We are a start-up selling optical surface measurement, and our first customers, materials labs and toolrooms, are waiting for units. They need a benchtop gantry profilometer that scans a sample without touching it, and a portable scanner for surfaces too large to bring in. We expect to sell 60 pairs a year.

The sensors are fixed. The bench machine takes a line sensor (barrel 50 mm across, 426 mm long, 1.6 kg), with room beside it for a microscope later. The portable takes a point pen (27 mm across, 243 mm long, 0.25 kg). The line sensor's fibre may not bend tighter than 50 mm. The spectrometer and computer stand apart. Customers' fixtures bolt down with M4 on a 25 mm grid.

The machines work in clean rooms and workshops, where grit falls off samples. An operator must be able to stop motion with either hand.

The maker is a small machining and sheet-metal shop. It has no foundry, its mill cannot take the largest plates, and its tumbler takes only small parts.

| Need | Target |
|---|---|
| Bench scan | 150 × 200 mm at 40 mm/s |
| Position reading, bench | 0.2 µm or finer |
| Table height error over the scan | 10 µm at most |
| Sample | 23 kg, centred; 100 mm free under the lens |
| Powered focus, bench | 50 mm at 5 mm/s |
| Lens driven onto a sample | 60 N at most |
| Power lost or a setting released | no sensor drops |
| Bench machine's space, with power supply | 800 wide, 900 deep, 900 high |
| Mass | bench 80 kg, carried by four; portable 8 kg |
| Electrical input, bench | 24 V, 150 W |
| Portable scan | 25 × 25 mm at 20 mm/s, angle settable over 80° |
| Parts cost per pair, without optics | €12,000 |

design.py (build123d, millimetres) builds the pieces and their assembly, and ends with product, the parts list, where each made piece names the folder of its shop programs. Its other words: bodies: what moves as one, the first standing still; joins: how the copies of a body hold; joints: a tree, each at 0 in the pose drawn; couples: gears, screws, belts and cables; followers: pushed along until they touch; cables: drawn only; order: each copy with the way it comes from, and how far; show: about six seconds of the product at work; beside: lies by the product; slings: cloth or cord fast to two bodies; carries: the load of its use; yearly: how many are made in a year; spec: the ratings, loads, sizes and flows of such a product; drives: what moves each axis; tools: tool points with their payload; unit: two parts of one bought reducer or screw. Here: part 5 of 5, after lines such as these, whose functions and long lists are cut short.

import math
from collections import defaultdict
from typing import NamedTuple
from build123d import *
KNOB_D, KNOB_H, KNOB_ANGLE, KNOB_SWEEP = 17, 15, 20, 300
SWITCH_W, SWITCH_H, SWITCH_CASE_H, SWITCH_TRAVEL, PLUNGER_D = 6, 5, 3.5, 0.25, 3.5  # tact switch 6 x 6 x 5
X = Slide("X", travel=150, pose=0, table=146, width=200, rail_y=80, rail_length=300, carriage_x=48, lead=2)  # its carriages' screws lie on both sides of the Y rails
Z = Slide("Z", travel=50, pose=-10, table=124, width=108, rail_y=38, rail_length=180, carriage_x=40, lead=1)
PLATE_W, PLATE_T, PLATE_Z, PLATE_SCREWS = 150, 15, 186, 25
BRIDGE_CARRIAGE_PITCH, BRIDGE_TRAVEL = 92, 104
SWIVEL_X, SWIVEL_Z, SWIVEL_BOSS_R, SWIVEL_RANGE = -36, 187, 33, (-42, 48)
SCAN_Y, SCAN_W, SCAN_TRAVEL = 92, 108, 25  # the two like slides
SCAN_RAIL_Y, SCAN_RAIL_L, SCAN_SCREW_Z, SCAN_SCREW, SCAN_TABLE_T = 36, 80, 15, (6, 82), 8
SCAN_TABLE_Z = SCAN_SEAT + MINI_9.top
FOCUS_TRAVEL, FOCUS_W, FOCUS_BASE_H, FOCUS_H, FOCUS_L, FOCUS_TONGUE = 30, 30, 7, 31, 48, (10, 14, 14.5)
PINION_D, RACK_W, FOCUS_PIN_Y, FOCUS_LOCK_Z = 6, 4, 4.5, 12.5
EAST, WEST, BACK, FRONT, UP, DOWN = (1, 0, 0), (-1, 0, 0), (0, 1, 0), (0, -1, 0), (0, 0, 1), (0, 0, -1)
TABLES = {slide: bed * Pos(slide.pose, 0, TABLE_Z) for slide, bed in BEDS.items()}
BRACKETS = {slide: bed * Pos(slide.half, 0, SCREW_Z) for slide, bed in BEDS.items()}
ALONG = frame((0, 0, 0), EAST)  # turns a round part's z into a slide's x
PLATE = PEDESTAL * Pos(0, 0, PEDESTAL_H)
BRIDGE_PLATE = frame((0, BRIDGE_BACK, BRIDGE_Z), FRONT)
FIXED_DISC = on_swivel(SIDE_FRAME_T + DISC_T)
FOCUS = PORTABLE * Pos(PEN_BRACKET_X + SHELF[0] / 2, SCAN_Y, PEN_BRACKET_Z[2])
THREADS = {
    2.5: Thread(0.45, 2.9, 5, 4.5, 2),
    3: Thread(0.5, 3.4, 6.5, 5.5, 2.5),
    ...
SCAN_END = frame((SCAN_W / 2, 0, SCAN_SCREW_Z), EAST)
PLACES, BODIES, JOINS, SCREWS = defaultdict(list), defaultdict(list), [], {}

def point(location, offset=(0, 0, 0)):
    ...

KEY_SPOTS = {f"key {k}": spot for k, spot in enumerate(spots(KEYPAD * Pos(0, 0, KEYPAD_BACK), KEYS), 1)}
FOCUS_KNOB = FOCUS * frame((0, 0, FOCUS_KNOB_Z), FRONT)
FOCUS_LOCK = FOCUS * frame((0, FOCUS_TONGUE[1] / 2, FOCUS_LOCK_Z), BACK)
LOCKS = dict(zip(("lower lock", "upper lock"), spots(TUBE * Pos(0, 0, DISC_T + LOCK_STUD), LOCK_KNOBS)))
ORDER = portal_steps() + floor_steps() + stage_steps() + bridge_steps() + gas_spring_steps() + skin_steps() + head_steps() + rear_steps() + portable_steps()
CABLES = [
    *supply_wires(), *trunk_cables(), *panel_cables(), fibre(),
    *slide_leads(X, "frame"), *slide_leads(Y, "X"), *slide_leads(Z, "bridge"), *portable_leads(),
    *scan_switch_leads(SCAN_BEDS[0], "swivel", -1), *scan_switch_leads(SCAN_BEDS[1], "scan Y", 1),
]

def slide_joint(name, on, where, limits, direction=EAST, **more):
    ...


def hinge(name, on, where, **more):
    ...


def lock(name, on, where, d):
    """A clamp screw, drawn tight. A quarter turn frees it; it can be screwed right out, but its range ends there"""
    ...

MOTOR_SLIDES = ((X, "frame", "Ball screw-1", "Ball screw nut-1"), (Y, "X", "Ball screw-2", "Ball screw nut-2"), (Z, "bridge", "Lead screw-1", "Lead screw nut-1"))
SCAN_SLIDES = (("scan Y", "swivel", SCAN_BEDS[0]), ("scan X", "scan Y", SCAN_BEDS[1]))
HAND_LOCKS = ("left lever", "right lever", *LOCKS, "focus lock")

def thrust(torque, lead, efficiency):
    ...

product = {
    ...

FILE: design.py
    "joints": [
        slide_joint("bridge", "frame", BRIDGE_PLATE, (-BRIDGE_TRAVEL / 2, BRIDGE_TRAVEL / 2), BACK,
                    after={"left lever": 90, "right lever": 90}, holds_by=["Clamp lever-2", "Bridge rail-2"]),
        *[slide_joint(slide.name, on, TABLES[slide], slide.range) for slide, on, _, _ in MOTOR_SLIDES],
        # The head's weight keeps it on Z's nut. With bridge and Z both at their lowest it stands on the plate, lifted by 43 of these 50 mm.
        slide_joint("head", "Z", TABLES[Z], (0, Z.travel), after={"Z": Z.range[0]}),
        *[hinge(f"{slide.name} rotor", on, BRACKETS[slide] * ALONG) for slide, on, _, _ in MOTOR_SLIDES],
        *[lock(f"{name} lever", "bridge", where, 5) for name, where in zip(("left", "right"), PLACES["Clamp lever"])],
        hinge("speed knob", "frame", PLACES["Speed knob"][0], range=[-KNOB_SWEEP / 2 - KNOB_ANGLE, KNOB_SWEEP / 2 - KNOB_ANGLE]),
        # Each switch's own dome returns its key. Key and plunger only touch, and move as one body
        *[slide_joint(name, "frame", spot, (0, SWITCH_TRAVEL), DOWN, holds_by="hand") for name, spot in KEY_SPOTS.items()],
        *[lock(name, "frame", where, 6) for name, where in LOCKS.items()],
        hinge("swivel", "frame", FIXED_DISC * Rot(180, 0, 0), range=list(SWIVEL_RANGE), after=dict.fromkeys(LOCKS, 90), holds_by=["Lock knob-1", "Swivel disc-1"]),
        *[slide_joint(name, on, bed * Pos(0, 0, SCAN_TABLE_Z), (-SCAN_TRAVEL / 2, SCAN_TRAVEL / 2)) for name, on, bed in SCAN_SLIDES],
        *[hinge(f"{name} rotor", on, bed * SCAN_END) for name, on, bed in SCAN_SLIDES],
        slide_joint("focus", "scan X", FOCUS * Pos(0, 0, FOCUS_LOCK_Z), (-FOCUS_TRAVEL / 2, FOCUS_TRAVEL / 2), after={"focus lock": 90}, holds_by=["Focus lock-1", "Focus slide-1"]),
        hinge("focus knob", "focus", FOCUS_KNOB),
        lock("focus lock", "focus", FOCUS_LOCK, 3),
    ],
    "couples": [
        *[{"follows": f"{slide.name} rotor", "drive": slide.name, "ratio": -360 / slide.lead, "between": [screw, nut], "unit": True} for slide, _, screw, nut in MOTOR_SLIDES],
        *[{"follows": f"{name} rotor", "drive": name, "ratio": -360 / THREADS[SCAN_SCREW[0]].pitch, "between": [f"Scan screw-{k}", f"Scan nut-{k}"], "unit": True} for k, (name, _, _) in enumerate(SCAN_SLIDES, 1)],
        {"follows": "focus knob", "drive": "focus", "ratio": round(-360 / (math.pi * PINION_D), 2), "between": ["Focus knob-1", "Focus slide-1"], "unit": True},
    ],
    "followers": [{"joint": "head", "between": ["Sensor objective-1", "Sample plate-1"], "toward": -1}],
    # X and Y: 200 steps x 128 microsteps on a 2 mm lead give 0.08 um a step, and 1200 rpm give 40 mm/s. Z: 0.04 um a step.
    # Rated: a third of the holding torque at 1200 rpm, half of it at Z's 300 rpm. Z's screw locks itself and needs no brake.
    "drives": [
        *[{"joint": name, "by": [f"Stepper motor-{k}", f"Stepper rotor-{k}"], "rated": thrust(0.42 / 3, X.lead, 0.9), "peak": thrust(0.42, X.lead, 0.9), "speed": 40} for k, name in enumerate("XY", 1)],
        {"joint": "Z", "by": ["Stepper motor-3", "Stepper rotor-3"], "rated": thrust(0.42 / 2, Z.lead, 0.2), "peak": thrust(0.42, Z.lead, 0.2), "speed": 5},
        *[{"joint": name, "by": [f"Scan motor-{k}", f"Scan screw-{k}"], "rated": thrust(0.06 / 3, 1, 0.3), "peak": thrust(0.06, 1, 0.3), "speed": 20} for k, (name, _, _) in enumerate(SCAN_SLIDES, 1)],
    ],
    "tools": [{"on": "Sample plate-1", "at": point(PLATE, (0, 0, PLATE_T)), "payload_kg": 23}],
    "carries": [{"on": ["Sample plate-1"], "newtons": 226}],
    "slings": [[f"Bellows-{k}", "frame", "X"] for k in (1, 2)],
    # Rails. The mains ends in the desktop supply; no part of the machine carries more than 24 V. The supply lead's screen (green) goes to the floor plate.
    #   24 V 6.7 A comes from the rear socket through the power switch to the controller's 6.3 A fuse (red, black).
    #   Motor rail: 24 V behind the controller's relay, then a 2 A fuse for each trunk. Logic rail: unswitched 24 V, a 0.25 A fuse for each trunk and for the stop loop.
    #   Controller and drivers each make their own 5 V 1 A and 3.3 V 0.3 A from it, so the scales keep counting after a stop.
    # Stop: the two buttons lie in series, in two channels. One feeds the relay's coil and the resistor that charges the motor rail before the relay closes;
    #   the other carries the drivers' enable line. Either stops the motors alone, and the processor reads both and the rail.
    # Each of X, Y and Z has a driver board on its motor, reached by one trunk cable (motor rail, 24 V, enable, step, direction, serial line, scale, limits, angle). To it run
    #   the motor's lead (two phases, 1.5 A, from a 2 A driver), the read head's lead (5 V 0.1 A) and the two limit switches' leads (24 V 10 mA each);
    #   the rotor's magnet faces the absolute angle sensor on the board's underside (3.3 V, pulse width). A limit switch and that angle give the home position to 0.5 um.
    #   When scale and angle part by 0.05 mm, as when the head lifts off its nut, the controller stops the axis. No axis has a brake, and there is no fan.
    # Keypad, stop buttons, USB, trigger and accessory socket each have a cable and a socket on the controller. Cables end on the boards without their plugs
    # The sensor is passive: its fibre ends at the rear, for a spectrometer in a box of its own.
    # Each of the portable's two 8-core leads carries a motor (0.67 A) and its two limit switches (24 V 10 mA each), on which it homes.
    #   They end in plugs for its own controller, which is left out with the fibre that plugs into the pen's tail.
    "cables": CABLES,
    "order": ORDER,
    "beside": ["Near frame-1", "Power supply-1"],  # the portable is an instrument of its own, which only stands by the bench machine
    "show": [
        {"move": dict.fromkeys(HAND_LOCKS, 90), "seconds": 0.4},
        {"move": {"bridge": 40, "Y": 25, "swivel": 25, "focus": -10}, "seconds": 0.8},
        {"move": {"bridge": 0, "swivel": 0, "focus": 0}, "seconds": 0.6},
        {"move": {**dict.fromkeys(HAND_LOCKS, 0), "Z": 30}, "seconds": 0.5},
        {"move": {"X": -70, "Y": -45, "Z": -14, "scan X": -12, "scan Y": -12}, "seconds": 0.9},
        {"move": {"X": 70, "scan X": 12}, "seconds": 0.8, "steady": True},
        {"move": {"Y": 25, "scan Y": 0}, "seconds": 0.3},
        {"move": {"X": -70, "scan X": -12}, "seconds": 0.8, "steady": True},
        {"move": {"Y": 95, "scan Y": 12}, "seconds": 0.3},
        {"move": {"X": 70, "scan X": 12}, "seconds": 0.8, "steady": True},
        {"move": {"X": 0, "Y": 0, "Z": 0, "scan X": 0, "scan Y": 0}, "seconds": 0.8},
    ],
    "spec": {"grams": 67500, "volts": 24, "watts": 150},
}
